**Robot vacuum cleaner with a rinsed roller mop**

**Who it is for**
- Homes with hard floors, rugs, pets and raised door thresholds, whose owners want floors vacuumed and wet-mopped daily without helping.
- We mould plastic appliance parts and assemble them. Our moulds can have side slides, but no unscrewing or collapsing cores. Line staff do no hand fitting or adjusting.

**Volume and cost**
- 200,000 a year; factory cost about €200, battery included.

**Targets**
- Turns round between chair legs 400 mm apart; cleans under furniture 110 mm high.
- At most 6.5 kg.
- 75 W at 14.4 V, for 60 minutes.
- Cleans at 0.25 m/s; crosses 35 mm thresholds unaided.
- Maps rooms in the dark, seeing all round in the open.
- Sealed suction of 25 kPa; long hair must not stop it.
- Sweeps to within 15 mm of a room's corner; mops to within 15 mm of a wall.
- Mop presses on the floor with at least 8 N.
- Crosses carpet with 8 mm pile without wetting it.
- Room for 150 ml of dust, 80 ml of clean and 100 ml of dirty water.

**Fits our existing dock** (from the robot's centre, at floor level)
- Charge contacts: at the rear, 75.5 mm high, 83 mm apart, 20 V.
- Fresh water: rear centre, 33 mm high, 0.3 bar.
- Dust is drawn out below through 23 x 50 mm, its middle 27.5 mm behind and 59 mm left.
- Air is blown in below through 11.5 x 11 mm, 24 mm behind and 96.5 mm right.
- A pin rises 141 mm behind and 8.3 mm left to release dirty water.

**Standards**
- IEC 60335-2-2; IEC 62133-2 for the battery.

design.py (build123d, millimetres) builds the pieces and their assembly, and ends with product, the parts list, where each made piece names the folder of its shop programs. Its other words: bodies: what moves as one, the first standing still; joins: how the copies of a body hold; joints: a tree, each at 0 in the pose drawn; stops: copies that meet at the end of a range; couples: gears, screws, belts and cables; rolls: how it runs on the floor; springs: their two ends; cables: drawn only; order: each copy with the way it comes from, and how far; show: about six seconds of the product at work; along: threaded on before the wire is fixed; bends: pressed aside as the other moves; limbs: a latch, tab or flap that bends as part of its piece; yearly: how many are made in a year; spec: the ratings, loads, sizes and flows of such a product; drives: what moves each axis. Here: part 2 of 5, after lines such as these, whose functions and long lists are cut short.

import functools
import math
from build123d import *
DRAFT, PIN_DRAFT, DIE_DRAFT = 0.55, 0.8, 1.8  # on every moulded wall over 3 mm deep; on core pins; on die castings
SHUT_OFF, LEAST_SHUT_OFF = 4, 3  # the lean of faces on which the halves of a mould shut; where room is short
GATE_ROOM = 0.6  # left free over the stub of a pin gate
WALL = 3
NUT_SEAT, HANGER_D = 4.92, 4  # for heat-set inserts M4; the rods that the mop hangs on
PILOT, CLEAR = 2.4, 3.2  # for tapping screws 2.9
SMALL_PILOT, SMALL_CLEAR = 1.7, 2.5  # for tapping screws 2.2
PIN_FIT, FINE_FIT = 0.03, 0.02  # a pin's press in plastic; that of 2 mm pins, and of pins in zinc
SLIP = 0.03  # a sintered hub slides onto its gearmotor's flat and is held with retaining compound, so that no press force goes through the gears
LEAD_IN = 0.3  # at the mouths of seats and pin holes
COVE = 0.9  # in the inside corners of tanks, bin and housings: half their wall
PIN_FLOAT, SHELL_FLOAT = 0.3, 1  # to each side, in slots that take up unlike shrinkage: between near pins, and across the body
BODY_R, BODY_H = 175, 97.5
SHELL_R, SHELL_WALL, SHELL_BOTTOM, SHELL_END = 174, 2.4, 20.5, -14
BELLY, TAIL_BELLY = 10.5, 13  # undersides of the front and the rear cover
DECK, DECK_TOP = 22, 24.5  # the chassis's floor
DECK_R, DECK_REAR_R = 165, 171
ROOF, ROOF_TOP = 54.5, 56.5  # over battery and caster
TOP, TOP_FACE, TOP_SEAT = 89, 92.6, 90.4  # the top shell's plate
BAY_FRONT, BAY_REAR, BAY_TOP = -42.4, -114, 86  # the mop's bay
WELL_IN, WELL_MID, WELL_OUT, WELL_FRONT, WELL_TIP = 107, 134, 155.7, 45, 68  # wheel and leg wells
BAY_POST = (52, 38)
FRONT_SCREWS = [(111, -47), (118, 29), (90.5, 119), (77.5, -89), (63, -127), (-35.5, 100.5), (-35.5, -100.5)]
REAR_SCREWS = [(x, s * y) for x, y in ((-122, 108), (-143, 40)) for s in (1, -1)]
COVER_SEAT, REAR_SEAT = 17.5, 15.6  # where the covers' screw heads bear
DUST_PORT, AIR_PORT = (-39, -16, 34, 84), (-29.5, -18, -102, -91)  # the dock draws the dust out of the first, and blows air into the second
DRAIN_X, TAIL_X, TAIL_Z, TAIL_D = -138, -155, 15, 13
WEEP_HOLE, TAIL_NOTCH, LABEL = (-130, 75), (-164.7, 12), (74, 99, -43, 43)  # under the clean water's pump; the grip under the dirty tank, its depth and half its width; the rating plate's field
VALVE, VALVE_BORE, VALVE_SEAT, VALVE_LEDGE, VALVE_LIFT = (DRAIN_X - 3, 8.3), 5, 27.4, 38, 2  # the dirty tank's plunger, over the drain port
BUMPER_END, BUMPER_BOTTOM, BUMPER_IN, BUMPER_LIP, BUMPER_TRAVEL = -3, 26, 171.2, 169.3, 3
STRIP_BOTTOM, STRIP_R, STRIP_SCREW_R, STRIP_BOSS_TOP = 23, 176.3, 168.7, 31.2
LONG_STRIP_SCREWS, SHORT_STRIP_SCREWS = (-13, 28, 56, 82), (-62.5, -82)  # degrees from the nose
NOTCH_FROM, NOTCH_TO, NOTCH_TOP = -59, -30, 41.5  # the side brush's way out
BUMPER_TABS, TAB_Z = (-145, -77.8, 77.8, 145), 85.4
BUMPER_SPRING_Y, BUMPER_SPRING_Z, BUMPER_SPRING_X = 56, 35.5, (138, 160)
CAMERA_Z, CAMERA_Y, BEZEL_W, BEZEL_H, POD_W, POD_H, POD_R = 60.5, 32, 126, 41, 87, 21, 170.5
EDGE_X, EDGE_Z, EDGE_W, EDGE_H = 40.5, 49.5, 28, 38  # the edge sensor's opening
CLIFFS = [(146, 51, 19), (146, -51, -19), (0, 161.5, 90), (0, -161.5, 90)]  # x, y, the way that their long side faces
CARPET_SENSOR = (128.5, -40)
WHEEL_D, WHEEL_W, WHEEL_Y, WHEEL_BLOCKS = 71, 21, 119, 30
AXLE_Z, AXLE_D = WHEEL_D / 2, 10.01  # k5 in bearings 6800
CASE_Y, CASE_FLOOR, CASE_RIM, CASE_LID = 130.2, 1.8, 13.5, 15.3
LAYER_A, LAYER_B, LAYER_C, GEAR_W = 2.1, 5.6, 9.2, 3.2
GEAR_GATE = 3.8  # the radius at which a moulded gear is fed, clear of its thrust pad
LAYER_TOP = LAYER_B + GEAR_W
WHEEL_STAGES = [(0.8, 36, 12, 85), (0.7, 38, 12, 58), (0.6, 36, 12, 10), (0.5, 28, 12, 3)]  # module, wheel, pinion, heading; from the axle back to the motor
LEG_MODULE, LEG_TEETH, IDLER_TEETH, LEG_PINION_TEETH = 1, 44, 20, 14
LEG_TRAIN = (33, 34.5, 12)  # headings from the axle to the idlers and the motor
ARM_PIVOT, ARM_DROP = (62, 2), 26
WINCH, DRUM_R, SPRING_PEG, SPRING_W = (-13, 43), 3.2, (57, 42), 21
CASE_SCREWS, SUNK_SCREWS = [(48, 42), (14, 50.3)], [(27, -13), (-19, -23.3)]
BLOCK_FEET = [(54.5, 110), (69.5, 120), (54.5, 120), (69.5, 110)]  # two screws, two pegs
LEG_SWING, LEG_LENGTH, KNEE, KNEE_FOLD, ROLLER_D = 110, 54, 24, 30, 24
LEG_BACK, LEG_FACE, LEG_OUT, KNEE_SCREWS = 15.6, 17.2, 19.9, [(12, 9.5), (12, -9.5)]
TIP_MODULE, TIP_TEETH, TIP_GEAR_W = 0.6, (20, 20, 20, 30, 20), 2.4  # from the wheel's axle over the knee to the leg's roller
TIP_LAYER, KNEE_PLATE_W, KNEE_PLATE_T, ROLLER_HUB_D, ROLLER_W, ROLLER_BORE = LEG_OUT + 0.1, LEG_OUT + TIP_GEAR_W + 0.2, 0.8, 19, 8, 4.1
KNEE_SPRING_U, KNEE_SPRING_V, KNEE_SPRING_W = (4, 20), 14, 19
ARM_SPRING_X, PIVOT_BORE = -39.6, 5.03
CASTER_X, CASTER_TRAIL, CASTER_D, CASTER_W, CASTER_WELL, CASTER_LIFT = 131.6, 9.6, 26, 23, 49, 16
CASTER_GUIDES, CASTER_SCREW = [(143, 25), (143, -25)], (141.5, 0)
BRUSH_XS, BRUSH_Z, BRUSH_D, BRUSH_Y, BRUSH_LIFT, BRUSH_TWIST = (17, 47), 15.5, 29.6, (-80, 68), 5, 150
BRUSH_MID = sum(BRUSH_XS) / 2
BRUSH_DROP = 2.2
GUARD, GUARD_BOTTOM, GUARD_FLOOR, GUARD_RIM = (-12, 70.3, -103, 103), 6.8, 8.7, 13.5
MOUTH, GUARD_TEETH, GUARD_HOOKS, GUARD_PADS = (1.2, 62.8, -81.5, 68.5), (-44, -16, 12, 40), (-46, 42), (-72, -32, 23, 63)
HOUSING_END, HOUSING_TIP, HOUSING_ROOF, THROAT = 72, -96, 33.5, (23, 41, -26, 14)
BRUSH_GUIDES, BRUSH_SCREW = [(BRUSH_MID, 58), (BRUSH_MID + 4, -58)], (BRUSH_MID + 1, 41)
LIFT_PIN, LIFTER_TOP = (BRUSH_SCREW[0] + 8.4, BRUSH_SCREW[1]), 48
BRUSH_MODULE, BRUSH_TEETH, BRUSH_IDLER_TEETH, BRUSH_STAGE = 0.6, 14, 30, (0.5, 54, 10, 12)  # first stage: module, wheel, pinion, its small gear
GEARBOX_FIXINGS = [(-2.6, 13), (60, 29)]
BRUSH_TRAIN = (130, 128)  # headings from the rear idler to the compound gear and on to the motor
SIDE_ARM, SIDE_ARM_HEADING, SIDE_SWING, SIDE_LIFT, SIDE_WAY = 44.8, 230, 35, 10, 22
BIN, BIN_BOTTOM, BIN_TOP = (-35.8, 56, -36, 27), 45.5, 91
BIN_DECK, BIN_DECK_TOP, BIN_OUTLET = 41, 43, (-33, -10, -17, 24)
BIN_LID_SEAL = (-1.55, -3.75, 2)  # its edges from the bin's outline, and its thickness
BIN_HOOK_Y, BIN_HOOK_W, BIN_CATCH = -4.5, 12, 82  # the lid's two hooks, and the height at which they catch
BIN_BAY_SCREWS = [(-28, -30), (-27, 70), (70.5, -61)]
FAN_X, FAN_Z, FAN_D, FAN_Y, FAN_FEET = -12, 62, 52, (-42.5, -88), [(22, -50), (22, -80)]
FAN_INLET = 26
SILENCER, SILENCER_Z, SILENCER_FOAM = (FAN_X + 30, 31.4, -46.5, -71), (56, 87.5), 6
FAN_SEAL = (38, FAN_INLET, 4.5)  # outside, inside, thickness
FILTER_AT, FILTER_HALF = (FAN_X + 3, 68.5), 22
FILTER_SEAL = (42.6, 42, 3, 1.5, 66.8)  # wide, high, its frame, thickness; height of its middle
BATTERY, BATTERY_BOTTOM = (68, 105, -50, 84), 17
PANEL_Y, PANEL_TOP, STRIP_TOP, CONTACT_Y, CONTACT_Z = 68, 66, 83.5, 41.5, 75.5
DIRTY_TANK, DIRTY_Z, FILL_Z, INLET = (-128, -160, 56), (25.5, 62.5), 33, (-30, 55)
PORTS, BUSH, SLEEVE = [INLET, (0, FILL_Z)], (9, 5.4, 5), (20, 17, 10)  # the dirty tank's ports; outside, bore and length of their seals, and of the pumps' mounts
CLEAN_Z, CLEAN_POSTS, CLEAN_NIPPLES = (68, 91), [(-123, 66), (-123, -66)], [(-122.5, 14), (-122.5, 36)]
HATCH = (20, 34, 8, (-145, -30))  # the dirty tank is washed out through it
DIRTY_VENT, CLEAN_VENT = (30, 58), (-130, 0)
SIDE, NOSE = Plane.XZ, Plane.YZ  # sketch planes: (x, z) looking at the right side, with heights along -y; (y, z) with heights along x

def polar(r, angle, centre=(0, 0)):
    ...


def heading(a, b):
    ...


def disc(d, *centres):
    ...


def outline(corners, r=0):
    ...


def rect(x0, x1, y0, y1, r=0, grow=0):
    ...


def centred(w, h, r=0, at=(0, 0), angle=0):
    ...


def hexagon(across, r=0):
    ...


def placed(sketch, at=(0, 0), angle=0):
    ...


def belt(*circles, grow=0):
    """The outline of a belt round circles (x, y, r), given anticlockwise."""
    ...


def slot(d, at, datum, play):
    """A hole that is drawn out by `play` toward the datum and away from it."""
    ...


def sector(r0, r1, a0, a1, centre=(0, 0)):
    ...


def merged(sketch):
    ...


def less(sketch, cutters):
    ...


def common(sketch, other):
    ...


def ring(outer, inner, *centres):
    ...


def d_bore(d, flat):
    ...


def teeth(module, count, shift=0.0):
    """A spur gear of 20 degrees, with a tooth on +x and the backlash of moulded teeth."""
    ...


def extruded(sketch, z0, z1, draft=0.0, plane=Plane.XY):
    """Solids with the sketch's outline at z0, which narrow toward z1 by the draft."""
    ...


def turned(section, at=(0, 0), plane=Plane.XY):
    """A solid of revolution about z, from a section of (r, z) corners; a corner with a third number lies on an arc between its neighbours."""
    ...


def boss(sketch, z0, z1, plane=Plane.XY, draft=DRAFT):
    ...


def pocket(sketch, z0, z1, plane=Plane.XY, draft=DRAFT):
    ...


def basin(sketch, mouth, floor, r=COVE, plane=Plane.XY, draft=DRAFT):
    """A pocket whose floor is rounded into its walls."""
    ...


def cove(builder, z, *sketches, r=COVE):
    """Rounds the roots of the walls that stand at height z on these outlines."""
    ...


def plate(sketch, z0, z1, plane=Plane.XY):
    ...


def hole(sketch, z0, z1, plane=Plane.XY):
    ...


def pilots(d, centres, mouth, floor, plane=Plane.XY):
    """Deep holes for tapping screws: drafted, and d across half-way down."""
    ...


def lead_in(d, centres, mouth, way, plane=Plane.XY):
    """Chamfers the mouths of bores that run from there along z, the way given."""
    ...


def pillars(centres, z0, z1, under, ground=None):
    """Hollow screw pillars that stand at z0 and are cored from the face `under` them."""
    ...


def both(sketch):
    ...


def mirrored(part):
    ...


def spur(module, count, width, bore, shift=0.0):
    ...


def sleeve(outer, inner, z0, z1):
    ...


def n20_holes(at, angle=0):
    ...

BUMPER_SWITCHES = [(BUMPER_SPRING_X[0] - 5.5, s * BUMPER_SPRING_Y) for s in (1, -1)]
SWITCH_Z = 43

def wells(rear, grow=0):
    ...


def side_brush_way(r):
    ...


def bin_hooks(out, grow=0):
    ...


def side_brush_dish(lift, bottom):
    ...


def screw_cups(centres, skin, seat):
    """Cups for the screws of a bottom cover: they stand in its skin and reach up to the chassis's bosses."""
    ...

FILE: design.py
def front_belly(t):
    """The room inside the front cover's skin, from a depth t on."""
    bowl = turned([(0, BELLY + t), (116, BELLY + t), (140, 12.2 + t, 0), (159 - 0.6 * t, 16.4 + t), (DECK_R - 1.5 * t, DECK + 0.01 * t), (0, DECK + 0.01 * t)], (-BUMPER_TRAVEL, 0))
    cuts = rect(-200, BAY_FRONT + t, -200, 200) + both(rect(-60, WELL_TIP + t, WELL_MID - t, 200)) + wells(-60, t)
    return bowl.cut(side_brush_dish(t, BELLY), *extruded(merged(cuts), 5, 23, DRAFT), *extruded(rect(*GUARD, 9 + t, 1 + t) + disc(CASTER_WELL + 0.4 + 2 * t, (CASTER_X, 0)), 5, 23, DRAFT))


def sensor_windows(grow):
    return [f for x, y, a in CLIFFS[:2] for f in centred(12 + 2 * grow, 22 + 2 * grow, 4 + grow, (x, y), a)] + disc(17 + 2 * grow, CARPET_SENSOR)


def dock_ports(grow):
    return rect(*DUST_PORT, 1 + grow, grow) + rect(*AIR_PORT, 1 + grow, grow)


def make_front_cover():
    skin = front_belly(0)
    with BuildPart() as cover:
        add(skin)
        add(front_belly(WALL).cut(*extruded(sensor_windows(1.6) + dock_ports(1.6), 5, 23, DRAFT)), mode=Mode.SUBTRACT)
        add(Pos(0, 0, -1.2) * skin & extruded(ring(CASTER_WELL + 5, CASTER_WELL + 1, (CASTER_X, 0)), 5, 19.2)[0])  # collar round the caster's well
        add(turned([(CASTER_WELL / 2 + 2, BELLY + 1), (CASTER_WELL / 2 + 2, BELLY - 1.19), (32, BELLY + 0.02), (32, BELLY + 1)], (CASTER_X, 0)) & extruded(sector(20, 40, 135, 225, (CASTER_X, 0)), 0, 20)[0])  # and its blend
        hole(rect(*LABEL, 3), 5, BELLY + 0.3)
        pocket(sensor_windows(0) + rect(*AIR_PORT, 1) + rect(*DUST_PORT[:3], 59, 1), 5, 23)
        add(extruded(outline([(58, 5), (DUST_PORT[3], 5), (DUST_PORT[3], BELLY), (58, 20)]), -99, 0, plane=NOSE)[0] & extruded(rect(*DUST_PORT, 1), 5, 23, DRAFT)[0], mode=Mode.SUBTRACT)  # the dust port's ramp
        add(extruded(outline([(61, 23), (DUST_PORT[3] + 3, 23), (DUST_PORT[3] + 3, BELLY + 2), (DUST_PORT[3], BELLY + 2.2), (61, 21.2)]), -99, 0, plane=NOSE)[0] & extruded(rect(*DUST_PORT, 1), 23, 5, DRAFT)[0], mode=Mode.SUBTRACT)
        hole(side_brush_way(SIDE_WAY + 0.2), 5, 23)
        hole(ring(26, 25, CARPET_SENSOR), 5, 12.7)
        hole(rect(-34, -30, -6.5, 6.5) + rect(-39, -35.5, -6.5, 6.5), 5, BELLY + 1)  # the dock's locating notches
        pocket(rect(BATTERY[0] - 3, BATTERY[1] + 0.4, BATTERY[2] - 4, BATTERY[3] + 1), 23, BATTERY_BOTTOM)
        boss([f for y in (-35, 17, 69) for f in rect(GUARD[1] + 2, BATTERY[1] - 3, y - 0.8, y + 0.8)], BELLY + 1, BATTERY_BOTTOM)  # ribs under the battery
        hole(merged(disc(CASTER_WELL + 8, (CASTER_X, 0)) + [f for x, y in CASTER_GUIDES for f in belt((x - 6, y / 2, 5), (x, y, 5))]), 19.8, 23)
        boss(disc(8, *CASTER_GUIDES), 15, 20)
        hole(disc(4.2, *CASTER_GUIDES), 17, 23)
        pocket(disc(CASTER_WELL + 0.35, (CASTER_X, 0)), 5, 23)
        screw_cups(FRONT_SCREWS, skin, COVER_SEAT)
        hole(disc(7.2, *FRONT_SCREWS, (BLOCK_FEET[1][0], -BLOCK_FEET[1][1])), COVER_SEAT + 2, 23)
    return cover.part


def rear_belly(t):
    """The room inside the rear cover's skin, from a depth t on."""
    r = DECK_REAR_R - t
    bowl = turned([(0, TAIL_BELLY + t), (r - 9, TAIL_BELLY + t), (r - 3.5, TAIL_BELLY + 2 + 0.8 * t, 0), (r, DECK + 0.01 * t), (0, DECK + 0.01 * t)])
    return bowl.cut(*extruded(outline([(BAY_REAR - 1 - t, 23), (BAY_REAR - 2 - t, 17), (BAY_REAR - 5 - 0.6 * t, 12.9 + t), (BAY_REAR - 5, 5), (200, 5), (200, 23)]), -200, 200, plane=SIDE))


def drain_port(grow):
    return rect(DRAIN_X - 6, DRAIN_X + 6, -11.5, 11.5, 2 + grow, grow)


def tail_ports(grow):
    notch, half = TAIL_NOTCH
    return (drain_port(grow) + rect(TAIL_X - 7.3, TAIL_X + 7.3, -4.6, 4.6, 2 + grow, grow)
            + outline([(notch + grow, -half - grow), (notch + grow, half + grow), (notch - 15, half + grow + 10), (notch - 15, -half - grow - 10)], 1.5))


def make_rear_cover():
    skin = rear_belly(0)
    with BuildPart() as cover:
        add(skin)
        add(rear_belly(WALL), mode=Mode.SUBTRACT)
        for walls in extruded(tail_ports(1.9) + rect(TAIL_X - 3, TAIL_X + 3, -10.5, 10.5) + rect(TAIL_X, DRAIN_X, -6.2, 6.2), 5, 23, DRAFT):
            add(walls & skin)
        pocket(tail_ports(0), 5, 23)
        pocket(drain_port(0.9), TAIL_BELLY, TAIL_BELLY + 1.2, draft=45)
        plate(rect(DRAIN_X - 6.5, DRAIN_X + 1.5, -12, 12), DECK - 2.5, DECK - 0.5)  # this ribbed ledge guides the dock's pin to the valve
        plate([f for y in (-5, 0, 5) for f in centred(4, 1.4, 0.3, (DRAIN_X - 0.7, y))], DECK - 2.5, DECK - 4.5)
        hole(disc(VALVE_BORE, VALVE) + disc(4.5, WEEP_HOLE), 5, DECK)
        hole(disc(8.6, WEEP_HOLE), 5, TAIL_BELLY + 0.5)
        pocket(rect(TAIL_X - 1.05, TAIL_X + 1.05, -8.2, 8.2), DECK, TAIL_Z - 1)  # the tail roller's pin lies here
        hole([f for k in range(8) for f in rect(BAY_REAR - 7.5, BAY_REAR, -107 + 20 * k, -88.2 + 20 * k)], 5, TAIL_BELLY + 0.7)
        screw_cups(REAR_SCREWS, skin, REAR_SEAT)
        hole(disc(7.2, *REAR_SCREWS), REAR_SEAT + 2, 23)
    return cover.part


def make_tail_roller():
    with BuildPart() as roller:
        add(turned([(1.1, -4.2), (4.8, -4.2), (TAIL_D / 2, 0, 0), (4.8, 4.2), (1.1, 4.2)]))
        pocket(ring(8.2, 4.6), 4.2, 0.9)
        pocket(ring(8.2, 4.6), -4.2, -0.9)
    return roller.part


def strip_screws(angles):
    return [polar(STRIP_SCREW_R, a) for a in angles]


def bumper_notch(grow=0):
    """The side brush's notch, as seen from outside along its middle."""
    half = BODY_R * math.sin(math.radians((NOTCH_TO - NOTCH_FROM) / 2)) + grow
    return outline([(-half - 2, 15), (half + 2, 15), (half - 4, NOTCH_TOP + grow), (4 - half, NOTCH_TOP + grow)], 4)


NOTCH_PLANE = NOSE.rotated((0, 0, (NOTCH_FROM + NOTCH_TO) / 2))


def make_bumper():
    lean = (BODY_H - STRIP_BOTTOM) * math.tan(math.radians(DRAFT))
    with BuildPart() as bumper:
        add(turned([(BUMPER_IN + 0.1, STRIP_BOTTOM), (BODY_R, STRIP_BOTTOM), (BODY_R - lean, BODY_H - 0.5), (BODY_R - lean - 0.5, BODY_H), (BUMPER_LIP, BODY_H), (BUMPER_LIP, BODY_H - 1.6),
                    (BUMPER_IN, BODY_H - 2.6), (BUMPER_IN, STRIP_BOSS_TOP)][::-1]))
        pocket(rect(-200, BUMPER_END + 0.6, -200, 200), BODY_H + 1, STRIP_BOTTOM)
        hole(both(outline([(-9, 160), (9, 160), (9, BUMPER_IN - 0.3), (-9, BUMPER_IN + 0.4)])), STRIP_BOSS_TOP, BODY_H - 2.6)  # lets the inner slide out
        hole(rect(8, 200, -200, 200), STRIP_BOTTOM - 1, BUMPER_BOTTOM)
        for a in LONG_STRIP_SCREWS + SHORT_STRIP_SCREWS:
            boss(belt((*polar(STRIP_SCREW_R, a), 2.7), (*polar(BUMPER_IN + 0.6, a), 1.2)), STRIP_BOSS_TOP, BUMPER_BOTTOM)
        hole(disc(SMALL_PILOT, *strip_screws(LONG_STRIP_SCREWS + SHORT_STRIP_SCREWS)), BUMPER_BOTTOM, STRIP_BOSS_TOP)
        add(extruded(bumper_notch(), 150, 190, plane=NOTCH_PLANE), mode=Mode.SUBTRACT)
        # guide tabs, spring seats and vanes
        inside = extruded(disc(2 * BUMPER_IN + 1.6), 0, 99)[0]
        for y in BUMPER_TABS:
            x = math.sqrt((DECK_R - 3) ** 2 - y ** 2) - BUMPER_TRAVEL
            add(extruded(centred(5, 2.6, at=(y, TAB_Z)), x + 30, x, DRAFT, NOSE)[0] & inside)
        for y in (BUMPER_SPRING_Y, -BUMPER_SPRING_Y):
            add(extruded(centred(8, 3.6, at=(y, BUMPER_SPRING_Z)), 168, BUMPER_SPRING_X[1], DRAFT, NOSE)[0] & inside)
            boss(centred(3.6, 2.6, at=(y, BUMPER_SPRING_Z)), BUMPER_SPRING_X[1], BUMPER_SPRING_X[1] - 4, NOSE)
            add(extruded(centred(2, 4, at=(y, SWITCH_Z + 4.2)), 168, BUMPER_SWITCHES[0][0] + 10, DRAFT, NOSE)[0] & inside)  # this vane breaks the switch's beam after 1.5 of the stroke
        # the bezel's seat and the edge sensor's opening
        add(extruded(centred(BEZEL_W + 0.5, BEZEL_H + 0.5, 7, (0, CAMERA_Z)), 176, 155, DRAFT, NOSE)[0] - extruded(disc(2 * 173.3), 0, 99)[0], mode=Mode.SUBTRACT)
        pocket(centred(101.5, 35.5, 8, (0, CAMERA_Z)), 176, 160, NOSE)
        pocket(centred(EDGE_W + 6, EDGE_H + 6, 10, (0, EDGE_Z)), BODY_R + 1, 169, NOSE.rotated((0, 0, -math.degrees(math.acos(EDGE_X / BODY_R)))), 42)
    return bumper.part


def bumper_strip(a0, a1, screws, side, slots=()):
    with BuildPart() as strip:
        band = merged(common(sector(DECK_R, 174, a0, a1), rect(19.5, 200, -200, 200)) + common(sector(BUMPER_IN, STRIP_R, a0, a1), rect(8.2, 200, -200, 200))
                      + rect(WELL_TIP - 4, WELL_TIP, side * 146.8, side * 157))  # its nose stops against the chassis
        plate(band, STRIP_BOTTOM, BUMPER_BOTTOM)
        add(turned([(STRIP_R - 1, STRIP_BOTTOM), (STRIP_R, STRIP_BOTTOM + 1), (STRIP_R + 1, STRIP_BOTTOM)]), mode=Mode.SUBTRACT)
        hole(disc(SMALL_CLEAR, *strip_screws(screws)) + [f for ends in slots for f in sector(160, DECK_R + 2.5, *ends)], STRIP_BOTTOM, BUMPER_BOTTOM)
        hole(disc(4.8, *strip_screws(screws)), STRIP_BOTTOM, STRIP_BOTTOM + 1.5)
    return strip.part


def make_long_strip():
    return bumper_strip(NOTCH_TO, 89, LONG_STRIP_SCREWS, 1, [(14.5, 24.5), (NOTCH_TO - 1, -14.5)])


def make_short_strip():
    return bumper_strip(-89, NOTCH_FROM, SHORT_STRIP_SCREWS, -1)


def band(r0, r1):
    return extruded(ring(2 * r1, 2 * r0), 0, 99)[0]


def make_bezel():
    at = (0, CAMERA_Z)
    with BuildPart() as bezel:
        add(extruded(centred(BEZEL_W, BEZEL_H, 6.8, at), 176, 155, DRAFT, NOSE)[0] & band(173.35, 174.7))
        add(extruded(centred(100.6, 34.6, 7.6, at), 176, 155, DRAFT, NOSE)[0] & band(169, 174))
        funnel = turned([(160, CAMERA_Z - 11.3), (169.6, CAMERA_Z - 11.3), (175, CAMERA_Z - 16), (175, CAMERA_Z + 16), (169.6, CAMERA_Z + 11.3), (160, CAMERA_Z + 11.3)])
        add(funnel & extruded(centred(99, 35, 9.5, at), 176, 158, 6, NOSE)[0], mode=Mode.SUBTRACT)
        add([s & band(174.4, 176) for k in range(-6, 7) for y in (56, -56) for s in extruded(centred(11, 1, at=(y, CAMERA_Z + 2.3 * k)), 150, 176, plane=NOSE)], mode=Mode.SUBTRACT)
    return bezel.part


def make_camera_window():
    at = (0, CAMERA_Z)
    with BuildPart() as window:
        add(extruded(centred(POD_W, POD_H, 5, at), 161, 172, DRAFT, NOSE)[0] & band(100, POD_R))
        add(extruded(centred(POD_W - 3.6, POD_H - 3.6, 3.2, at), 161, 172, DRAFT, NOSE)[0] & band(100, POD_R - 1.6), mode=Mode.SUBTRACT)
        for y in (CAMERA_Y, -CAMERA_Y):
            pocket(disc(15.4, (y, CAMERA_Z)), 170, 162, NOSE, 4)
        hole(centred(28, 3.6, 1.75, (0, CAMERA_Z - 5.5)) + centred(7, 3.4, 1.6, (0, CAMERA_Z + 0.5)), 165, 172, NOSE)
    return window.part


def make_lamp_lens():
    with BuildPart() as lens:
        add(extruded(centred(27.9, 3.5, 1.7, (0, CAMERA_Z - 5.5)), 160, 172, plane=NOSE)[0] & band(168.7, POD_R))
    return lens.part


def contact_plane(side):
    return NOSE.rotated((0, 0, 180 - side * math.degrees(math.asin(CONTACT_Y / SHELL_R))))

def make_contact_strip():
    with BuildPart() as strip:
        add(extruded(rect(-PANEL_Y, PANEL_Y, PANEL_TOP + 1.2, STRIP_TOP - 0.2, 2), -150, -176, DRAFT, NOSE)[0] & band(170.8, 173.5))
        add(extruded(rect(-PANEL_Y - 6, PANEL_Y + 6, PANEL_TOP + 1, STRIP_TOP + 3, 2), -148, -176, DRAFT, NOSE)[0] & band(169.3, 170.9))  # glued behind the shell
        for side in (1, -1):
            hole(centred(21.2, 8.2, 3.1, (0, CONTACT_Z)), 172.9, 176, contact_plane(side))
            pocket(disc(3.4, (side * CONTACT_Y, CONTACT_Z)), -172, -160, NOSE)
    return strip.part


def make_contact():
    with BuildPart() as contact:
        plate(centred(21, 8, 3), 0, 2)
    return contact.part


# ================================================================ water
def make_dirty_tank():
    front, rim, half = DIRTY_TANK
    with BuildPart() as tank:
        boss(rect(-half, half, *DIRTY_Z, 4), rim, front, NOSE)
        basin(rect(-half, half, *DIRTY_Z, 2.2, -1.8), rim, front - 1.8, plane=NOSE)
        boss(disc(8.6, (0, FILL_Z)), front - 1, rim, NOSE)  # the dock's fresh water passes through this tube
        boss(disc(BUSH[0] + 3.6, *PORTS), front - 1, front - 7.8, NOSE)
        pocket(disc(BUSH[0] + 0.12, *PORTS), front, front - BUSH[2], NOSE)  # it slides onto the two elbows
        pocket(disc(6.6, *PORTS), front, front - 6.4, NOSE)
        hole(disc(4.2, INLET), front, front - 9, NOSE)
        pocket(disc(4.2, (0, FILL_Z)), rim, front, NOSE)
        boss(centred(7, 2, at=(VALVE[1], VALVE_LEDGE + 0.9)), front - 1, VALVE[0] - 4, NOSE)  # the plunger's spring bears on this fork
        hole(belt((VALVE[0] - 5, VALVE[1], 1.75), (*VALVE, 1.65)), VALVE_LEDGE - 1, VALVE_LEDGE + 3)
        hole(disc(VALVE_BORE, VALVE), 20, DIRTY_Z[0] + 2.4)
        hole(centred(*HATCH), DIRTY_Z[1] - 2.4, DIRTY_Z[1])
        hole(disc(2, DIRTY_VENT), front - 3, front, NOSE)  # a membrane over it passes air only
    return tank.part


def panel_recesses(grow):
    return (centred(30 + 2 * grow, 11 + 2 * grow, 2 + grow, (0, 53)) + disc(11 + 2 * grow, (0, FILL_Z))
            + [f for y in (38, -38) for f in centred(17 + 2 * grow, 10.4 + 2 * grow, 5 + grow, (y, FILL_Z + 1))])


def make_tank_panel():
    _, rim, half = DIRTY_TANK
    with BuildPart() as panel:
        add(extruded(rect(-PANEL_Y, PANEL_Y, SHELL_BOTTOM, PANEL_TOP, 1), -150, -176, DRAFT, NOSE)[0] & band(171.6, 173.8))
        add(extruded(less(rect(-half, half, *DIRTY_Z, 4), rect(-half, half, *DIRTY_Z, 2.2, -1.8)), rim, -176, -DRAFT, NOSE)[0] & band(100, 172.5))  # collar, welded to the tank
        add([s & band(167, 172.5) for s in extruded(panel_recesses(0.6), -176, -160, 3, NOSE)])
        add([s & band(168.8, 180) for s in extruded(panel_recesses(-0.6), -176, -160, 6, NOSE)], mode=Mode.SUBTRACT)
        boss(disc(8.3, (0, FILL_Z)), -168, rim, NOSE)
        hole(disc(4, (0, FILL_Z)), -176, rim, NOSE)
        hole(centred(5, 4, 1, (0, 42.5)), -176, -173, NOSE)
        boss(centred(24, 4.6, 0.8, (0, 50)), -168, -172.4, NOSE)  # the bar that it is pulled by
        # the latch's arm and its barb, which lets go at a pull of 9 N
        boss(rect(-8, 8, PANEL_TOP - 1.8, PANEL_TOP - 0.1), -172.5, -146, NOSE)
        plate(outline([(-152.8, PANEL_TOP - 0.8), (-150.7, PANEL_TOP + 1.3), (-150.2, PANEL_TOP + 1.3), (-146.2, PANEL_TOP - 0.8)]), -6, 6, SIDE)
    return panel.part


def make_drain_valve():
    """A plunger on a fluted stem: its spring shuts it, and the dock's pin lifts it."""
    ledge = VALVE_LEDGE - VALVE_SEAT
    with BuildPart() as valve:
        plate(disc(VALVE_BORE + 2.4), 0, 1.6)
        plate(common(disc(VALVE_BORE - 0.25), merged(centred(1.4, 9) + centred(9, 1.4))), 0, -2.7)
        boss(disc(4.3), 1.6, ledge - VALVE_LIFT)
        boss(disc(3.05), ledge - VALVE_LIFT, ledge + 2.4)
    return valve.part


def make_tank_plug():
    w, h, r, _ = HATCH
    with BuildPart() as plug:
        plate(centred(w + 3, h + 3, r + 1.5), 0, 1.2)
        plate(centred(8, 12, 3, (0, -h / 2 - 3)), 0, 1.2)  # pull tab
        plate(centred(w + 0.4, h + 0.4, r + 0.2), 0, -2)
        boss(centred(w + 1.2, h + 1.2, r + 0.6), -2, -3, draft=40)  # this bead springs out under the tank's roof
        hole(centred(w - 3, h - 3, r - 1.5), 0, -3)
    return plug.part


def clean_outline(grow=0, r=0):
    face, = less(common(disc(2 * (166.5 + grow)), rect(-180, BAY_REAR - 3.4 + grow, -60 - grow, 60 + grow)), both(disc(28 - 2 * grow, (-170, CONTACT_Y + 1))))  # with room for the contacts' leads
    return [face.fillet_2d(r, [v for v in face.vertices() if abs(v.Y) > 1]) if r else face]


def make_clean_tank():
    z0, z1 = CLEAN_Z
    with BuildPart() as tank:
        boss(clean_outline(), z0, z1)
        plate([f for x, y in CLEAN_POSTS for f in belt((x, y, 4.5), (x, y * 0.88, 4.6))], z0, z0 + 2.4)
        basin(clean_outline(-1.7, 1.3), z1, z0 + 1.6)
        boss(disc(4.2, *CLEAN_NIPPLES), z0, z0 - 6)
        plate(rect(-154.2, -152.03, -9, 9), z0, PANEL_TOP)  # the dirty tank's latch catches here
        boss(belt((*CLEAN_NIPPLES[0], 2.4), (BAY_REAR - 5.4, CLEAN_NIPPLES[0][1], 1.6)), z0 + 1, z1 - 2.3)  # it is filled through a standpipe, so that nothing runs back
        pocket(disc(2.5, CLEAN_NIPPLES[0]), z1 - 2.3, z0 - 7)
        hole(disc(2.2, CLEAN_NIPPLES[1]) + disc(CLEAR, *CLEAN_POSTS), z0 - 7, z0 + 3)
    return tank.part


def make_clean_lid():
    with BuildPart() as lid:
        plate(clean_outline(-0.2), CLEAN_Z[1], CLEAN_Z[1] + 1.6)
        plate(less(clean_outline(-1.8, 1.2), clean_outline(-3.2)), CLEAN_Z[1], CLEAN_Z[1] - 2)
        hole(disc(2, CLEAN_VENT), 0, 99)  # a membrane under it passes air only
    return lid.part


# ================================================================ air
def make_bin_bay():
    x0, x1, y0, y1 = BIN
    with BuildPart() as bay:
        plate(merged(rect(x0 - 3.3, x1 + 3.3, y0 - 3.3, y1 + 3.3, 5) + rect(15, x1 + 1, -86, y0, 3) + centred(30, 10.6, 3, (BIN_BAY_SCREWS[2][0] - 10, BIN_BAY_SCREWS[2][1])) + rect(x0 - 3.3, -13.5, y1, 75, 3) + rect(22, x1 + 1.5, y1, 64, 3)), BIN_DECK, BIN_DECK_TOP)
        boss(rect(*BIN, 5, 3.2), BIN_DECK_TOP, TOP)
        basin(rect(*BIN, 3.5, 1), TOP, BIN_DECK_TOP)
        boss([f for x in (-22, 4, 44) for f in rect(x - 1.2, x + 1.2, y1 - 0.35, y1 + 2)], BIN_DECK_TOP, 84)  # these press the bin against the filter's seal
        pocket(bin_hooks(4, 1), TOP, BIN_CATCH - 4)
        boss(disc(8.4, *BRUSH_GUIDES), BIN_DECK_TOP, 62 - BRUSH_DROP)
        boss(rect(BRUSH_SCREW[0] - 9, LIFT_PIN[0] + 6.4, BRUSH_SCREW[1] - 8.5, BRUSH_SCREW[1] + 8.5, 3), BIN_DECK_TOP, 58)
        pocket(rect(BRUSH_SCREW[0] - 7.2, LIFT_PIN[0] + 4.6, BRUSH_SCREW[1] - 6.7, BRUSH_SCREW[1] + 6.7, 2), BIN_DECK, 56)
        pillars([BAY_POST], BIN_DECK_TOP, TOP, BIN_DECK)
        boss(disc(6.4, *FAN_FEET), BIN_DECK_TOP, FAN_Z - 13)
        plate(less(rect(*BIN_OUTLET, 3, 1.6), rect(*BIN_OUTLET, 2)), BIN_DECK_TOP, BIN_BOTTOM)
        plate(rect(x1 - 9, x1 - 7, y0 + 6, y1 - 6) + rect(-4, -2, y0 + 6, y1 - 6), BIN_DECK_TOP, BIN_BOTTOM)  # the bin stands on these
        hole(rect(*BIN_OUTLET, 2) + rect(*THROAT, 5, 2) + disc(CLEAR, *BIN_BAY_SCREWS), BIN_DECK, BIN_DECK_TOP)
        hole(disc(4.2, *BRUSH_GUIDES) + n20_holes(BRUSH_SCREW), BIN_DECK, 63)
        pilots(PILOT, FAN_FEET, FAN_Z - 13, BIN_DECK)
        hole(disc(FAN_INLET, (FAN_X, FAN_Z)), -y0 - 1, -y0 + 5, SIDE)
    return bay.part


def make_bin():
    x0, x1, y0, y1 = BIN
    edge = lambda side, beyond: FILTER_AT[0] + side * (FILTER_HALF + beyond)
    with BuildPart() as box:
        boss(rect(*BIN, 3), BIN_TOP, BIN_BOTTOM)
        boss(bin_hooks(0.8), BIN_TOP, BIN_CATCH)  # the lid hooks under these
        basin(rect(*BIN, 1.6, -2.2), BIN_TOP, BIN_BOTTOM + 2.2)
        boss(rect(*THROAT, 5, 2.6), BIN_BOTTOM + 1, 72)  # the inlet rises over the dirt
        cove(box, BIN_BOTTOM + 2.2, rect(*THROAT, 5, 2.6))
        pocket(rect(*THROAT, 3.5, 0.9), BIN_BOTTOM, 73)
        boss([f for s, out in ((1, 2.3), (-1, 3.6)) for f in merged(rect(edge(s, 0.1), edge(s, out), y0 + 1, y0 + 13.9) + rect(edge(s, -2.5), edge(s, out), y0 + 11.7, y0 + 13.9))], BIN_BOTTOM + 1, 88)
        plate(rect(edge(-1, 1), edge(1, 1), y0 + 1, y0 + 12.5), BIN_BOTTOM + 1, FILTER_AT[1] - 20)
        hole(rect(*BIN_OUTLET, 1, -2.2), BIN_BOTTOM, BIN_BOTTOM + 2.5)
        hole(centred(2 * FILTER_HALF - 8, 32, 3, FILTER_AT), -y0 - 3.2, -y0 + 1, SIDE)
    return box.part


FINGER_WELLS = [(-14, 4), (6, 4)]


def bin_hook_flanks():
    return extruded(bin_hooks(4, -1), BIN_TOP + 1.8, 70, LEAST_SHUT_OFF)[0]


def bin_windows():
    """The room of the two blades that form the hooks' barbs: they lean as the hooks' flanks do."""
    blade = lambda x, out: outline([(x + out * a, z) for a, z in ((-1.15, BIN_TOP + 1.8), (1.15, BIN_TOP + 1.8), (1.04, BIN_CATCH - 0.05), (-0.4, BIN_CATCH - 0.05))])
    return [solid & bin_hook_flanks() for solid in extruded(blade(BIN[0], -1) + blade(BIN[1], 1), -20, 20, plane=SIDE)]


def make_bin_lid():
    with BuildPart() as lid:
        plate(merged(rect(*BIN, 3) + bin_hooks(2.3, 0.5)), BIN_TOP, BIN_TOP + 1.8)
        rib = less(rect(*BIN, 2.8, BIN_LID_SEAL[1] - COVE), rect(*BIN, 1.2, BIN_LID_SEAL[1] - COVE - 1.6))
        plate(rib, BIN_TOP, BIN_TOP - 2.4)
        cove(lid, BIN_TOP, rib)
        for at in FINGER_WELLS:
            boss(centred(15, 27, 5, at), BIN_TOP, BIN_TOP - 7)
            cove(lid, BIN_TOP, centred(15, 27, 5, at))
            basin(centred(11.8, 23.8, 3.4, at), BIN_TOP + 1.8, BIN_TOP - 5.4)
        # two hooks carry the bin by its lid, and are prised off at their tails; each lies under a window for the steel that forms its barb
        for x, out in ((BIN[0], -1), (BIN[1], 1)):
            hook = [(0.15, BIN_TOP), (2.3, BIN_TOP), (2.18, BIN_CATCH - 3), (1.2, BIN_CATCH - 3), (0.15, BIN_CATCH - 0.6)]
            add(extruded(outline([(x + out * a, z) for a, z in hook]), -20, 20, plane=SIDE)[0] & bin_hook_flanks())
        add(bin_windows(), mode=Mode.SUBTRACT)
    return lid.part


def make_bin_flap():
    with BuildPart() as flap:
        plate(rect(*BIN_OUTLET, 2, -0.3), 0, 1)
    return flap.part


def make_throat_seal():
    with BuildPart() as seal:
        plate(less(rect(*THROAT, 5, 2.3), rect(*THROAT, 3.2, 0.2)), BIN_DECK + 0.4, BIN_DECK_TOP)
        plate(less(rect(*THROAT, 7, 4), rect(*THROAT, 3.2, 0.2)), BIN_DECK_TOP, BIN_BOTTOM + 0.4)  # the bin squeezes it
    return seal.part


def make_bin_lid_seal():
    outer, inner, thickness = BIN_LID_SEAL
    with BuildPart() as seal:
        plate(less(rect(*BIN, 2, outer), rect(*BIN, 1, inner)), 0, thickness)
    return seal.part


def make_filter_seal():
    wide, high, frame, thickness, _ = FILTER_SEAL
    with BuildPart() as seal:
        plate(less(centred(wide, high, 3), centred(wide - 2 * frame, high - 2 * frame, 1)), 0, thickness)
    return seal.part


def silencer_inlet():
    x0, _, _, y1 = SILENCER
    return extruded(rect(x0 - 3, x0 + 4, FAN_Z + 10, FAN_Z + 23.5, grow=0.4), -y1, 8 - FAN_Y[0], LEAST_SHUT_OFF, SIDE)[0]


def make_silencer():
    """Turns the fan's jet away from the boards, through foam, into the right wheel's well."""
    (x0, x1, y0, y1), (z0, z1) = SILENCER, SILENCER_Z
    with BuildPart() as box:
        boss(rect(x0 - 0.15, x1, z0, z1, 2), -y1, -y0, SIDE)
        basin(rect(x0 - 0.15, x1, z0, z1, 1, -1.4), -y1, -y0 + 1.4, 0.7, SIDE)
        add(silencer_inlet(), mode=Mode.SUBTRACT)
    return box.part


def make_silencer_foam():
    with BuildPart() as foam:
        plate(rect(*SILENCER[:2], *SILENCER_Z, 1, -1.2), 0, SILENCER_FOAM)
    return foam.part


def make_fan_seal():
    return sleeve(*FAN_SEAL[:2], 0, FAN_SEAL[2])


# ================================================================ wheel and leg module
def chain(start, steps):
    points = [start]
    for length, angle in steps:
        points.append(polar(length, angle, points[-1]))
    return points


WHEEL_SHAFTS = chain((0, 0), [(m * (big + small) / 2, a) for m, big, small, a in WHEEL_STAGES])  # axle, three compound gears, motor
LEG_COUNTS = (LEG_TEETH, IDLER_TEETH, IDLER_TEETH, LEG_PINION_TEETH)
LEG_SHAFTS = chain((0, 0), [(LEG_MODULE * (a + b) / 2, way) for a, b, way in zip(LEG_COUNTS, LEG_COUNTS[1:], LEG_TRAIN)])  # axle, two idlers, motor
TIP_SHAFTS = chain((0, 0), [(TIP_MODULE * (a + b) / 2, 0) for a, b in zip(TIP_TEETH, TIP_TEETH[1:])])  # axle, thigh's idler, knee, shin's idler, roller
KNEE_STOPS = [polar(math.hypot(10, 8.5), math.degrees(math.atan2(s * 8.5, 10)) - fold, (KNEE, 0)) for s, fold in ((1, 0), (-1, KNEE_FOLD))]
WHEEL_IN = WHEEL_Y - WHEEL_W / 2 - CASE_Y
LEG_AXLE_W = TIP_LAYER + TIP_GEAR_W - 22
LEG_AXLE_SEAT = LEG_AXLE_W - 0.8  # the floor of its hole
SHIFT = 0.3  # profile shift of the pinions, which their wheels give back


def case_outline(grow=0):
    (axle, third, second, _, motor), (_, near, far, leg) = WHEEL_SHAFTS, LEG_SHAFTS
    return merged(belt((*axle, 26), (*near, 14), (*motor, 14), (*second, 14.5), (*third, 17.2), grow=grow) + belt((*near, 13.9), (*leg, 12.7), (*motor, 13.9), grow=grow) + disc(2 * (13.9 + grow), far))


def motor_holes(at, boss_d, apart, d):
    return disc(boss_d + 0.1, at) + disc(d + 0.2, (at[0], at[1] + apart / 2), (at[0], at[1] - apart / 2))


@functools.cache
def make_right_case():
    _, third, second, first, motor = WHEEL_SHAFTS
    with BuildPart() as case:
        boss(case_outline(), 0, CASE_RIM)
        boss(disc(6, *CASE_SCREWS[1:]), 0, CASE_RIM)
        basin(case_outline(-1.8), CASE_RIM, CASE_FLOOR)
        boss(disc(5.2, CASE_SCREWS[0]), CASE_FLOOR, CASE_RIM)
        boss([f for p in SUNK_SCREWS for f in belt((*p, 3), (*polar(25.6, heading((0, 0), p)), 1.2))], 0, CASE_RIM - 2.2)
        plate(less(belt((*WINCH, 7.5), (*third, 10), (*second, 10)) + belt((*ARM_PIVOT, 5.6), (*LEG_SHAFTS[3], 9), (*LEG_SHAFTS[2], 9)), case_outline(-1)), 0, CASE_FLOOR + 0.2)
        boss(disc(11, ARM_PIVOT), 0, -6.25)
        boss(disc(10.6, ARM_PIVOT), 1, 4.5)
        boss(disc(23.6), 0, -9.5)  # bearing housing, inside the wheel
        boss(disc(7.4, third), 0, -6)
        boss(disc(6.4, *LEG_SHAFTS[1:3]), CASE_FLOOR, LAYER_C - 0.1)
        plate(disc(4.6, second, first) + disc(6, third), CASE_FLOOR, LAYER_A - 0.1)
        hole(ring(2 * GEAR_GATE + 3, 2 * GEAR_GATE - 3, second), LAYER_A - GATE_ROOM, CASE_FLOOR)  # the second gear's gate runs here
        pocket(disc(19.04), CASE_FLOOR, -3)
        pocket(disc(19.04), -9.5, -4.5)
        hole(disc(16) + disc(5 - PIN_FIT, ARM_PIVOT) + disc(3 - PIN_FIT, third, *LEG_SHAFTS[1:3]) + disc(2 - FINE_FIT, second, first), -10, CASE_RIM)
        hole(motor_holes(motor, 6.4, 17, 3) + motor_holes(LEG_SHAFTS[3], 10, 17, 2) + n20_holes(WINCH), 0, CASE_FLOOR + 0.2)
        pilots(SMALL_PILOT, CASE_SCREWS + SUNK_SCREWS, CASE_RIM, 5.2)
        # the pins are pressed until they are flush with the back
        for d, centres, mouth, way in ((19, [(0, 0)], CASE_FLOOR, -1), (19, [(0, 0)], -9.5, 1), (5, [ARM_PIVOT], -6.25, 1), (3, [third], LAYER_A - 0.1, -1), (2, [second, first], LAYER_A - 0.1, -1), (3, LEG_SHAFTS[1:3], LAYER_C - 0.1, -1)):
            lead_in(d, centres, mouth, way)
    return case.part


def make_left_case():
    return mirrored(make_right_case())


@functools.cache
def make_right_case_lid():
    (_, _, second, first, motor), (_, near, far, leg) = WHEEL_SHAFTS, LEG_SHAFTS
    with BuildPart() as lid:
        plate(merged(case_outline(-0.1) + disc(6, CASE_SCREWS[1]) + [f for p in SUNK_SCREWS for f in belt((*p, 3.5), (*polar(22, heading((0, 0), p)), 3.6))]), CASE_RIM, CASE_LID)
        boss(disc(7.4, *SUNK_SCREWS), CASE_LID, CASE_RIM - 2.2, draft=DIE_DRAFT)
        boss(disc(5, second, first), CASE_RIM, LAYER_B + GEAR_W + 0.1, draft=DIE_DRAFT)
        boss(disc(3.6, polar(1.8, heading(far, motor), motor)), CASE_RIM, LAYER_B + GEAR_W + 0.6, draft=DIE_DRAFT)  # keeps the pinion on its shaft
        boss(disc(4.3, SPRING_PEG), CASE_LID, SPRING_W + 3, draft=DIE_DRAFT)
        hole(disc(4.8, *SUNK_SCREWS), CASE_LID, CASE_RIM - 0.6)
        hole(disc(14.2) + disc(SMALL_CLEAR, *CASE_SCREWS, *SUNK_SCREWS), 0, CASE_LID)
        hole(disc(3.05, near) + disc(7.1, leg), 0, CASE_LID)  # the near idler's pin locates the lid, and the leg's pinion runs in it
        # the other pins end in slots that point at it
        for d, at, mouth, floor in ((2.05, second, LAYER_TOP + 0.1, CASE_LID - 0.9), (2.05, first, LAYER_TOP + 0.1, CASE_LID - 0.9), (3.05, far, CASE_RIM, CASE_LID)):
            hole(slot(d, at, near, PIN_FLOAT), 0, floor)
            pocket(slot(d + 2 * LEAD_IN, at, near, PIN_FLOAT), mouth, mouth + LEAD_IN, draft=45)
        boss(disc(4, polar(5.25, 80, KNEE_STOPS[0])), CASE_LID, LEG_FACE, draft=DIE_DRAFT)  # the leg is homed against this
        for d, at in ((3.05, near), (7.1, leg), (14.2, (0, 0))):
            lead_in(d, [at], CASE_RIM, 1)
    return lid.part


def make_left_case_lid():
    return mirrored(make_right_case_lid())


def compound(stage, bore):
    """A wheel with the next stage's pinion on it."""
    (module, big, _, _), (next_module, _, small, _) = WHEEL_STAGES[stage], WHEEL_STAGES[stage - 1]
    with BuildPart() as gear:
        plate(teeth(module, big, -SHIFT), 0, GEAR_W)
        plate(teeth(next_module, small, SHIFT), GEAR_W, LAYER_B - LAYER_A + GEAR_W)
        hole(disc(bore), 0, 9)
    return gear.part


def make_first_gear():
    return compound(3, 2.15)


def make_second_gear():
    return compound(2, 2.15)


def make_third_gear():
    return compound(1, 3.15)


def make_motor_pinion():
    return spur(WHEEL_STAGES[3][0], WHEEL_STAGES[3][2], GEAR_W, d_bore(2 - PIN_FIT, 1.68), SHIFT)


def make_axle_gear():
    with BuildPart() as gear:
        plate(teeth(*WHEEL_STAGES[0][:2], -SHIFT), LAYER_A, LAYER_A + 2.9)
        plate(disc(12.4), LAYER_A, LAYER_A - 0.1)
        plate(disc(AXLE_D), LAYER_A - 0.1, -9.5)  # turned for the bearings
        boss(hexagon(8.2), -9.5, -17, draft=DIE_DRAFT)
        boss(disc(8.6), LAYER_A + 2.9, LAYER_C - 0.2, draft=DIE_DRAFT)
        hole(disc(4 - FINE_FIT), LEG_AXLE_SEAT, LAYER_C)  # reamed for the leg's axle
        pocket(disc(3.2), LEG_AXLE_SEAT, -7, draft=DIE_DRAFT)
        hole(disc(PILOT), -17, -6)
    return gear.part


def make_wheel_hub():
    rim = WHEEL_D / 2 - 4.5
    with BuildPart() as hub:
        boss(disc(2 * rim + 1.5), WHEEL_IN, WHEEL_IN + WHEEL_W)
        pocket(disc(2 * rim - 7), WHEEL_IN + WHEEL_W, WHEEL_IN + WALL)
        boss(disc(12.8), WHEEL_IN + 2, -9.5)
        boss([f for k in range(6) for f in placed(rect(5.5, rim - 1.5, -1.1, 1.1), angle=60 * k + 30)], WHEEL_IN + 2, -11)
        pocket(hexagon(8.3), -9.5, -17.2, draft=DIE_DRAFT)
        hole(disc(6.6), WHEEL_IN, WHEEL_IN + 2.6)
        hole(disc(CLEAR), WHEEL_IN, 0)
    return hub.part


def make_tyre():
    r, pitch = WHEEL_D / 2, 360 / WHEEL_BLOCKS
    with BuildPart() as tyre:
        plate(ring(2 * (r - 1.8), 2 * (r - 4.5)), 0, WHEEL_W)
        for row in (0, 1):
            plate([f for k in range(WHEEL_BLOCKS) for f in sector(r - 2.2, r, pitch * (k + row / 2 - 0.83), pitch * (k + row / 2 - 0.17))], row * WHEEL_W / 2, (row + 1) * WHEEL_W / 2)
        add([s for k in (1, 2, 3, 5, 6, 7) for s in extruded(ring(2 * r + 1, 2 * r - 0.6), WHEEL_W * k / 8 - 0.3, WHEEL_W * k / 8 + 0.3)], mode=Mode.SUBTRACT)  # sipes, for the blocks' fine teeth
    return tyre.part


def make_leg_pinion():
    with BuildPart() as gear:
        plate(teeth(LEG_MODULE, LEG_PINION_TEETH), 0, 4)
        plate(disc(7), 4, CASE_LID - LAYER_C - 0.1)  # runs in the lid
        hole(d_bore(4 + SLIP, 3.5 + SLIP), 0, 9)
        lead_in(4, [(0, 0)], 0, 1)
    return gear.part


def make_leg_idler():
    return spur(LEG_MODULE, IDLER_TEETH, 4, disc(3.15))


def make_leg_gear():
    with BuildPart() as gear:
        plate(teeth(LEG_MODULE, LEG_TEETH), LAYER_C, LAYER_C + 4)
        plate(disc(14), LAYER_C + 4, LEG_BACK)
        plate(hexagon(10), LEG_BACK, LEG_OUT - 0.1)
        hole(disc(4.15), LAYER_C, LEG_OUT)
        lead_in(4.15, [(0, 0)], LAYER_C, 1)
    return gear.part


def make_tip_gear():
    return spur(TIP_MODULE, TIP_TEETH[0], TIP_GEAR_W, disc(4 - PIN_FIT))


def make_tip_idler():
    return spur(TIP_MODULE, TIP_TEETH[1], TIP_GEAR_W, disc(4.15))


def make_shin_idler():
    return spur(TIP_MODULE, TIP_TEETH[3], TIP_GEAR_W, disc(4.15))


@functools.cache
def make_right_thigh():
    with BuildPart() as thigh:
        plate(merged(sector(4, 29, 100, 285) + belt((0, 0, 17), (*KNEE_STOPS[1], 3.2), (*KNEE_STOPS[0], 3.2))), LEG_BACK, LEG_FACE)
        boss(sector(27, 28.8, 101, 284) + [f for a in (150, 195, 240) for f in placed(rect(7.4, 27.5, -0.8, 0.8), angle=a)], LEG_FACE, KNEE_PLATE_W - 0.3, draft=DIE_DRAFT)
        boss(merged(disc(16) + disc(7, TIP_SHAFTS[1]) + rect(6, 10, -2, 2)), LEG_FACE, LEG_OUT, draft=DIE_DRAFT)
        boss(disc(4.9, *KNEE_SCREWS), LEG_FACE, KNEE_PLATE_W, draft=DIE_DRAFT)
        plate(disc(4, TIP_SHAFTS[1]), LEG_OUT, KNEE_PLATE_W - 0.1)  # the idler's stud
        boss(disc(4, *KNEE_STOPS), LEG_FACE, LEG_OUT - 0.2, draft=DIE_DRAFT)
        boss(centred(2.4, 3, at=(KNEE_SPRING_U[0] - 1.2, KNEE_SPRING_V)), LEG_FACE, KNEE_SPRING_W + 2, draft=DIE_DRAFT)
        hole(hexagon(10 - PIN_FIT) + disc(SMALL_PILOT, *KNEE_SCREWS) + disc(4 - FINE_FIT, (KNEE, 0)), LEG_BACK, 23)
    return thigh.part


def make_left_thigh():
    return mirrored(make_right_thigh())


@functools.cache
def make_right_shin():
    with BuildPart() as shin:
        plate(merged(belt((KNEE, 0, 6.5), (LEG_LENGTH, 0, 6.5)) + rect(KNEE_SPRING_U[1], KNEE_SPRING_U[1] + 3.5, 3, KNEE_SPRING_V + 2)), LEG_FACE + 0.2, LEG_OUT - 0.05)
        plate(disc(8.5, (LEG_LENGTH, 0)), LEG_FACE + 0.2, LEG_BACK - 0.2)
        plate(disc(4, TIP_SHAFTS[3]), LEG_OUT - 0.05, KNEE_PLATE_W - 0.1)  # the idler's stud
        hole(disc(4.2, (KNEE, 0)) + disc(ROLLER_BORE, (LEG_LENGTH, 0)), 0, 23)
    return shin.part


def make_left_shin():
    return mirrored(make_right_shin())


KNEE_PLATE = [(*KNEE_SCREWS[1], 3.3), (*polar(TIP_SHAFTS[3][0] - KNEE, -KNEE_FOLD, (KNEE, 0)), 4), (*TIP_SHAFTS[3], 4), (*KNEE_SCREWS[0], 3.3)]  # it keeps the idlers on, however the knee stands


def make_knee_plate():
    with BuildPart() as knee:
        plate(belt(*KNEE_PLATE), 0, KNEE_PLATE_T)
        hole(disc(SMALL_CLEAR, *KNEE_SCREWS) + disc(4.1, (KNEE, 0)), 0, 1)
    return knee.part


def make_leg_roller():
    with BuildPart() as roller:
        boss(disc(ROLLER_HUB_D + 0.55), 0, ROLLER_W)
        pocket(ring(15.4, 8.4), ROLLER_W, 5.2)
        pocket(ring(15.4, 8.4), 0, 2.8)
        hole(disc(3.94), 0, ROLLER_W)
        lead_in(4, [(0, 0)], 0, 1)
    return roller.part


def make_leg_tyre():
    with BuildPart() as tyre:
        plate(merged(disc(ROLLER_D - 1.6) + [f for k in range(20) for f in sector(10, ROLLER_D / 2, 18 * k - 5, 18 * k + 5)]), 0, ROLLER_W)
        hole(disc(ROLLER_HUB_D), 0, ROLLER_W)
    return tyre.part


N20_BORE, DRUM_FLANGE, DRUM_NOTCHES = d_bore(3 + SLIP, 2.5 + SLIP), 10.4, both(belt((0, 4.7, 0.6), (0, 7, 0.6)))
SINTERED_MOUTH = disc(3.9)  # the lead-in ends in a flat, which spares the punch


def make_drum():
    with BuildPart() as drum:
        plate(disc(2 * DRUM_R), 4.6, 0)
        plate(disc(DRUM_FLANGE), 4.6, 6.1)
        hole(N20_BORE, 0, 7)
        hole(DRUM_NOTCHES, 4.6, 7)  # for the cord's knot
        pocket(SINTERED_MOUTH, 0, LEAD_IN, draft=45)
    return drum.part


def make_pivot_block():
    x, z = ARM_PIVOT[0], ARM_PIVOT[1] + AXLE_Z
    with BuildPart() as block:
        plate(disc(10.4, (x, z)), -8.8, 8.8, SIDE)
        feet = [(fx, fy - 115) for fx, fy in BLOCK_FEET]
        boss([f for fx, fy in feet for f in belt((fx, fy, 3.1), (x + math.copysign(4.4, fx - x), fy, 1.6))], z, DECK_TOP, draft=DIE_DRAFT)
        hole(disc(PIVOT_BORE, (x, z)), -9, 9, SIDE)  # reamed
        pilots(PILOT, feet, DECK_TOP, z - 4)
    return block.part


# ================================================================ caster
def make_caster_carrier():
    centre = (CASTER_X, 0)
    with BuildPart() as carrier:
        boss(disc(46, centre), 38, DECK, draft=0.8)
        boss([f for x, y in CASTER_GUIDES for f in belt((x - 6, y / 2, 4.3), (x, y, 4.3))], 38, 36)
        basin(disc(42.4, centre), DECK, 36, draft=0.8)
        boss(disc(8.2, *CASTER_GUIDES), 38, ROOF, draft=1)
        boss(disc(8.2, centre), 38, 44, draft=1)
        boss(disc(9, CASTER_SCREW), 38, ROOF - 1.5, draft=1)
        hole(disc(4.2, centre, *CASTER_GUIDES) + disc(4.4, CASTER_SCREW), 35, ROOF)
        hole(disc(NUT_SEAT, CASTER_SCREW), ROOF - 7.5, ROOF)
    return carrier.part


def make_caster_fork():
    axle = (-CASTER_TRAIL, CASTER_D / 2)
    with BuildPart() as fork:
        boss(rect(-15.5, 5, -14.6, 14.6, 2), 29, 8)
        pocket(rect(-30, 30, -12.2, 12.2), 8, 27)
        hole(less(rect(-30, 30, 0, 27), belt((*axle, 4.2), (-1, 31, 6), (-12, 31, 4))), -20, 20, SIDE)
        boss(disc(8.2), 29, 35.8)
        hole(disc(4 - PIN_FIT), 26, 36)
        hole(disc(3 - PIN_FIT, axle), -20, 20, SIDE)
        lead_in(4, [(0, 0)], 35.8, -1)
    return fork.part


def make_caster_wheel():
    r, half = CASTER_D / 2, CASTER_W / 2
    with BuildPart() as wheel:
        add(turned([(1.6, -half), (r - 2.6, -half), (r, 0, 0), (r - 2.6, half), (1.6, half)]))
        for end in (half, -half):
            pocket(ring(18, 7), end, math.copysign(1.2, end))
            pocket(disc(3.46), end, math.copysign(2, end), draft=PIN_DRAFT)
        hole([f for k in range(24) for f in placed(rect(r - 0.45, r + 1, -0.5, 0.5), angle=15 * k + 7.5)], -half, half)  # tread
    return wheel.part


# ================================================================ main brushes
IDLER_APART = BRUSH_MODULE * BRUSH_IDLER_TEETH
IDLER_Z = BRUSH_Z + math.sqrt((BRUSH_MODULE * (BRUSH_TEETH + BRUSH_IDLER_TEETH) / 2) ** 2 - ((BRUSH_XS[1] - BRUSH_XS[0] - IDLER_APART) / 2) ** 2)
BRUSH_IDLERS = [(BRUSH_MID - IDLER_APART / 2, IDLER_Z), (BRUSH_MID + IDLER_APART / 2, IDLER_Z)]
_, BRUSH_COMPOUND, BRUSH_MOTOR = chain(BRUSH_IDLERS[0], zip((BRUSH_MODULE * (BRUSH_IDLER_TEETH + BRUSH_STAGE[3]) / 2, BRUSH_STAGE[0] * (BRUSH_STAGE[1] + BRUSH_STAGE[2]) / 2), BRUSH_TRAIN))
BRUSH_AXES = [(x, BRUSH_Z) for x in BRUSH_XS]
HOOK_LEDGE = 19.5

def housing_outline(grow, end, r=0):
    """With the guard off, the brushes slide off their spindles into its tapered end, and then drop out."""
    x0, x1, neck, tip = MOUTH[0] - grow, MOUTH[1] + grow, BRUSH_Y[0] - 4, HOUSING_TIP + 1.8 - grow
    return outline([(x0, end), (x0, neck), (x0 + 3, tip), (x1 - 5.3, tip), (x1, neck), (x1, end)], r)


def make_brush_housing():
    x0, x1, y0 = MOUTH[0] - 1.8, MOUTH[1] + 1.8, HOUSING_TIP
    with BuildPart() as housing:
        shell = extruded(housing_outline(1.8, HOUSING_END + 9, 2.6), GUARD_FLOOR, HOUSING_ROOF, DRAFT)[0]
        add(shell.fillet(1.9, shell.edges().group_by(Axis.Z)[-1]))
        boss([f for y in GUARD_HOOKS for f in rect(x0 - 1.2, x0 + 1, y - 8, y + 8)] + rect(BRUSH_MID - 8, BRUSH_MID + 24, y0 - 1.2, y0 + 1), GUARD_FLOOR, HOOK_LEDGE)  # the guard hooks over these
        boss(rect(GEARBOX_FIXINGS[0][0] - 2.3, x0 + 1, HOUSING_END - 8, HOUSING_END + 9), GUARD_FLOOR, GEARBOX_FIXINGS[0][1] + 2.4)
        boss(rect(*THROAT, 3, 0), HOUSING_ROOF - 1, BIN_BOTTOM + 1)
        boss(disc(8.4, *BRUSH_GUIDES), HOUSING_ROOF - 1, BIN_DECK - BRUSH_LIFT)
        boss(disc(7.6, LIFT_PIN), HOUSING_ROOF - 1, HOUSING_ROOF + 4.9)
        cove(housing, HOUSING_ROOF, rect(*THROAT, 3), disc(8.4, *BRUSH_GUIDES), disc(7.6, LIFT_PIN))
        basin(housing_outline(0, HOUSING_END + 20, 1.3), GUARD_FLOOR, HOUSING_ROOF - 1.9)
        boss(disc(8.4, *BRUSH_GUIDES), HOUSING_ROOF - 1, 27)
        boss(rect(GEARBOX_FIXINGS[1][0] - 2.3, x1 - 1, HOUSING_END - 7.5, HOUSING_END + 9), HOUSING_ROOF - 1, GEARBOX_FIXINGS[1][1] - 2.4)
        pocket(rect(*THROAT, 1.6, -1.6), HOUSING_ROOF - 2, BIN_BOTTOM + 2)
        hole(rect(-20, 90, HOUSING_END, 99), 0, 60)
        hole(disc(4.4, BRUSH_SCREW), HOUSING_ROOF - 0.8, 50)
        hole(disc(4 - PIN_FIT, *BRUSH_GUIDES), 29, 50)
        hole(disc(4 - PIN_FIT, LIFT_PIN), LIFTER_TOP - 15.5, 50)
        lead_in(4, [LIFT_PIN], HOUSING_ROOF + 4.9, -1)
        lead_in(4, BRUSH_GUIDES, BIN_DECK - BRUSH_LIFT, -1)
        hole(disc(SMALL_PILOT, *GEARBOX_FIXINGS), -HOUSING_END, 6 - HOUSING_END, SIDE)
    return housing.part


def make_brush_lifter():
    """It only pulls, by the head of the deck's pin: the deck is free to ride up over whatever it meets."""
    with BuildPart() as lifter:
        plate(belt((*BRUSH_SCREW, 4.2), (*LIFT_PIN, 3.8)), LIFTER_TOP, LIFTER_TOP - 2.4)
        boss(disc(8.3, BRUSH_SCREW), LIFTER_TOP - 2, LIFTER_TOP - 7)
        hole(disc(4.4, BRUSH_SCREW) + disc(4.2, LIFT_PIN), 0, LIFTER_TOP)
        hole(disc(NUT_SEAT, BRUSH_SCREW), LIFTER_TOP - 6, LIFTER_TOP)
    return lifter.part


GEARBOX = Plane((0, HOUSING_END, 0), x_dir=(1, 0, 0), z_dir=(0, -1, 0))  # (x, z); the gears lie at negative heights, toward the left


def gearbox_outline(grow=0):
    return merged(belt((*BRUSH_AXES[0], 6.7), (*BRUSH_AXES[1], 6.7), (*BRUSH_IDLERS[1], 11.6), (*BRUSH_COMPOUND, 15.9), grow=grow) + belt((*BRUSH_COMPOUND, 15.8), (*BRUSH_MOTOR, 13), grow=grow))
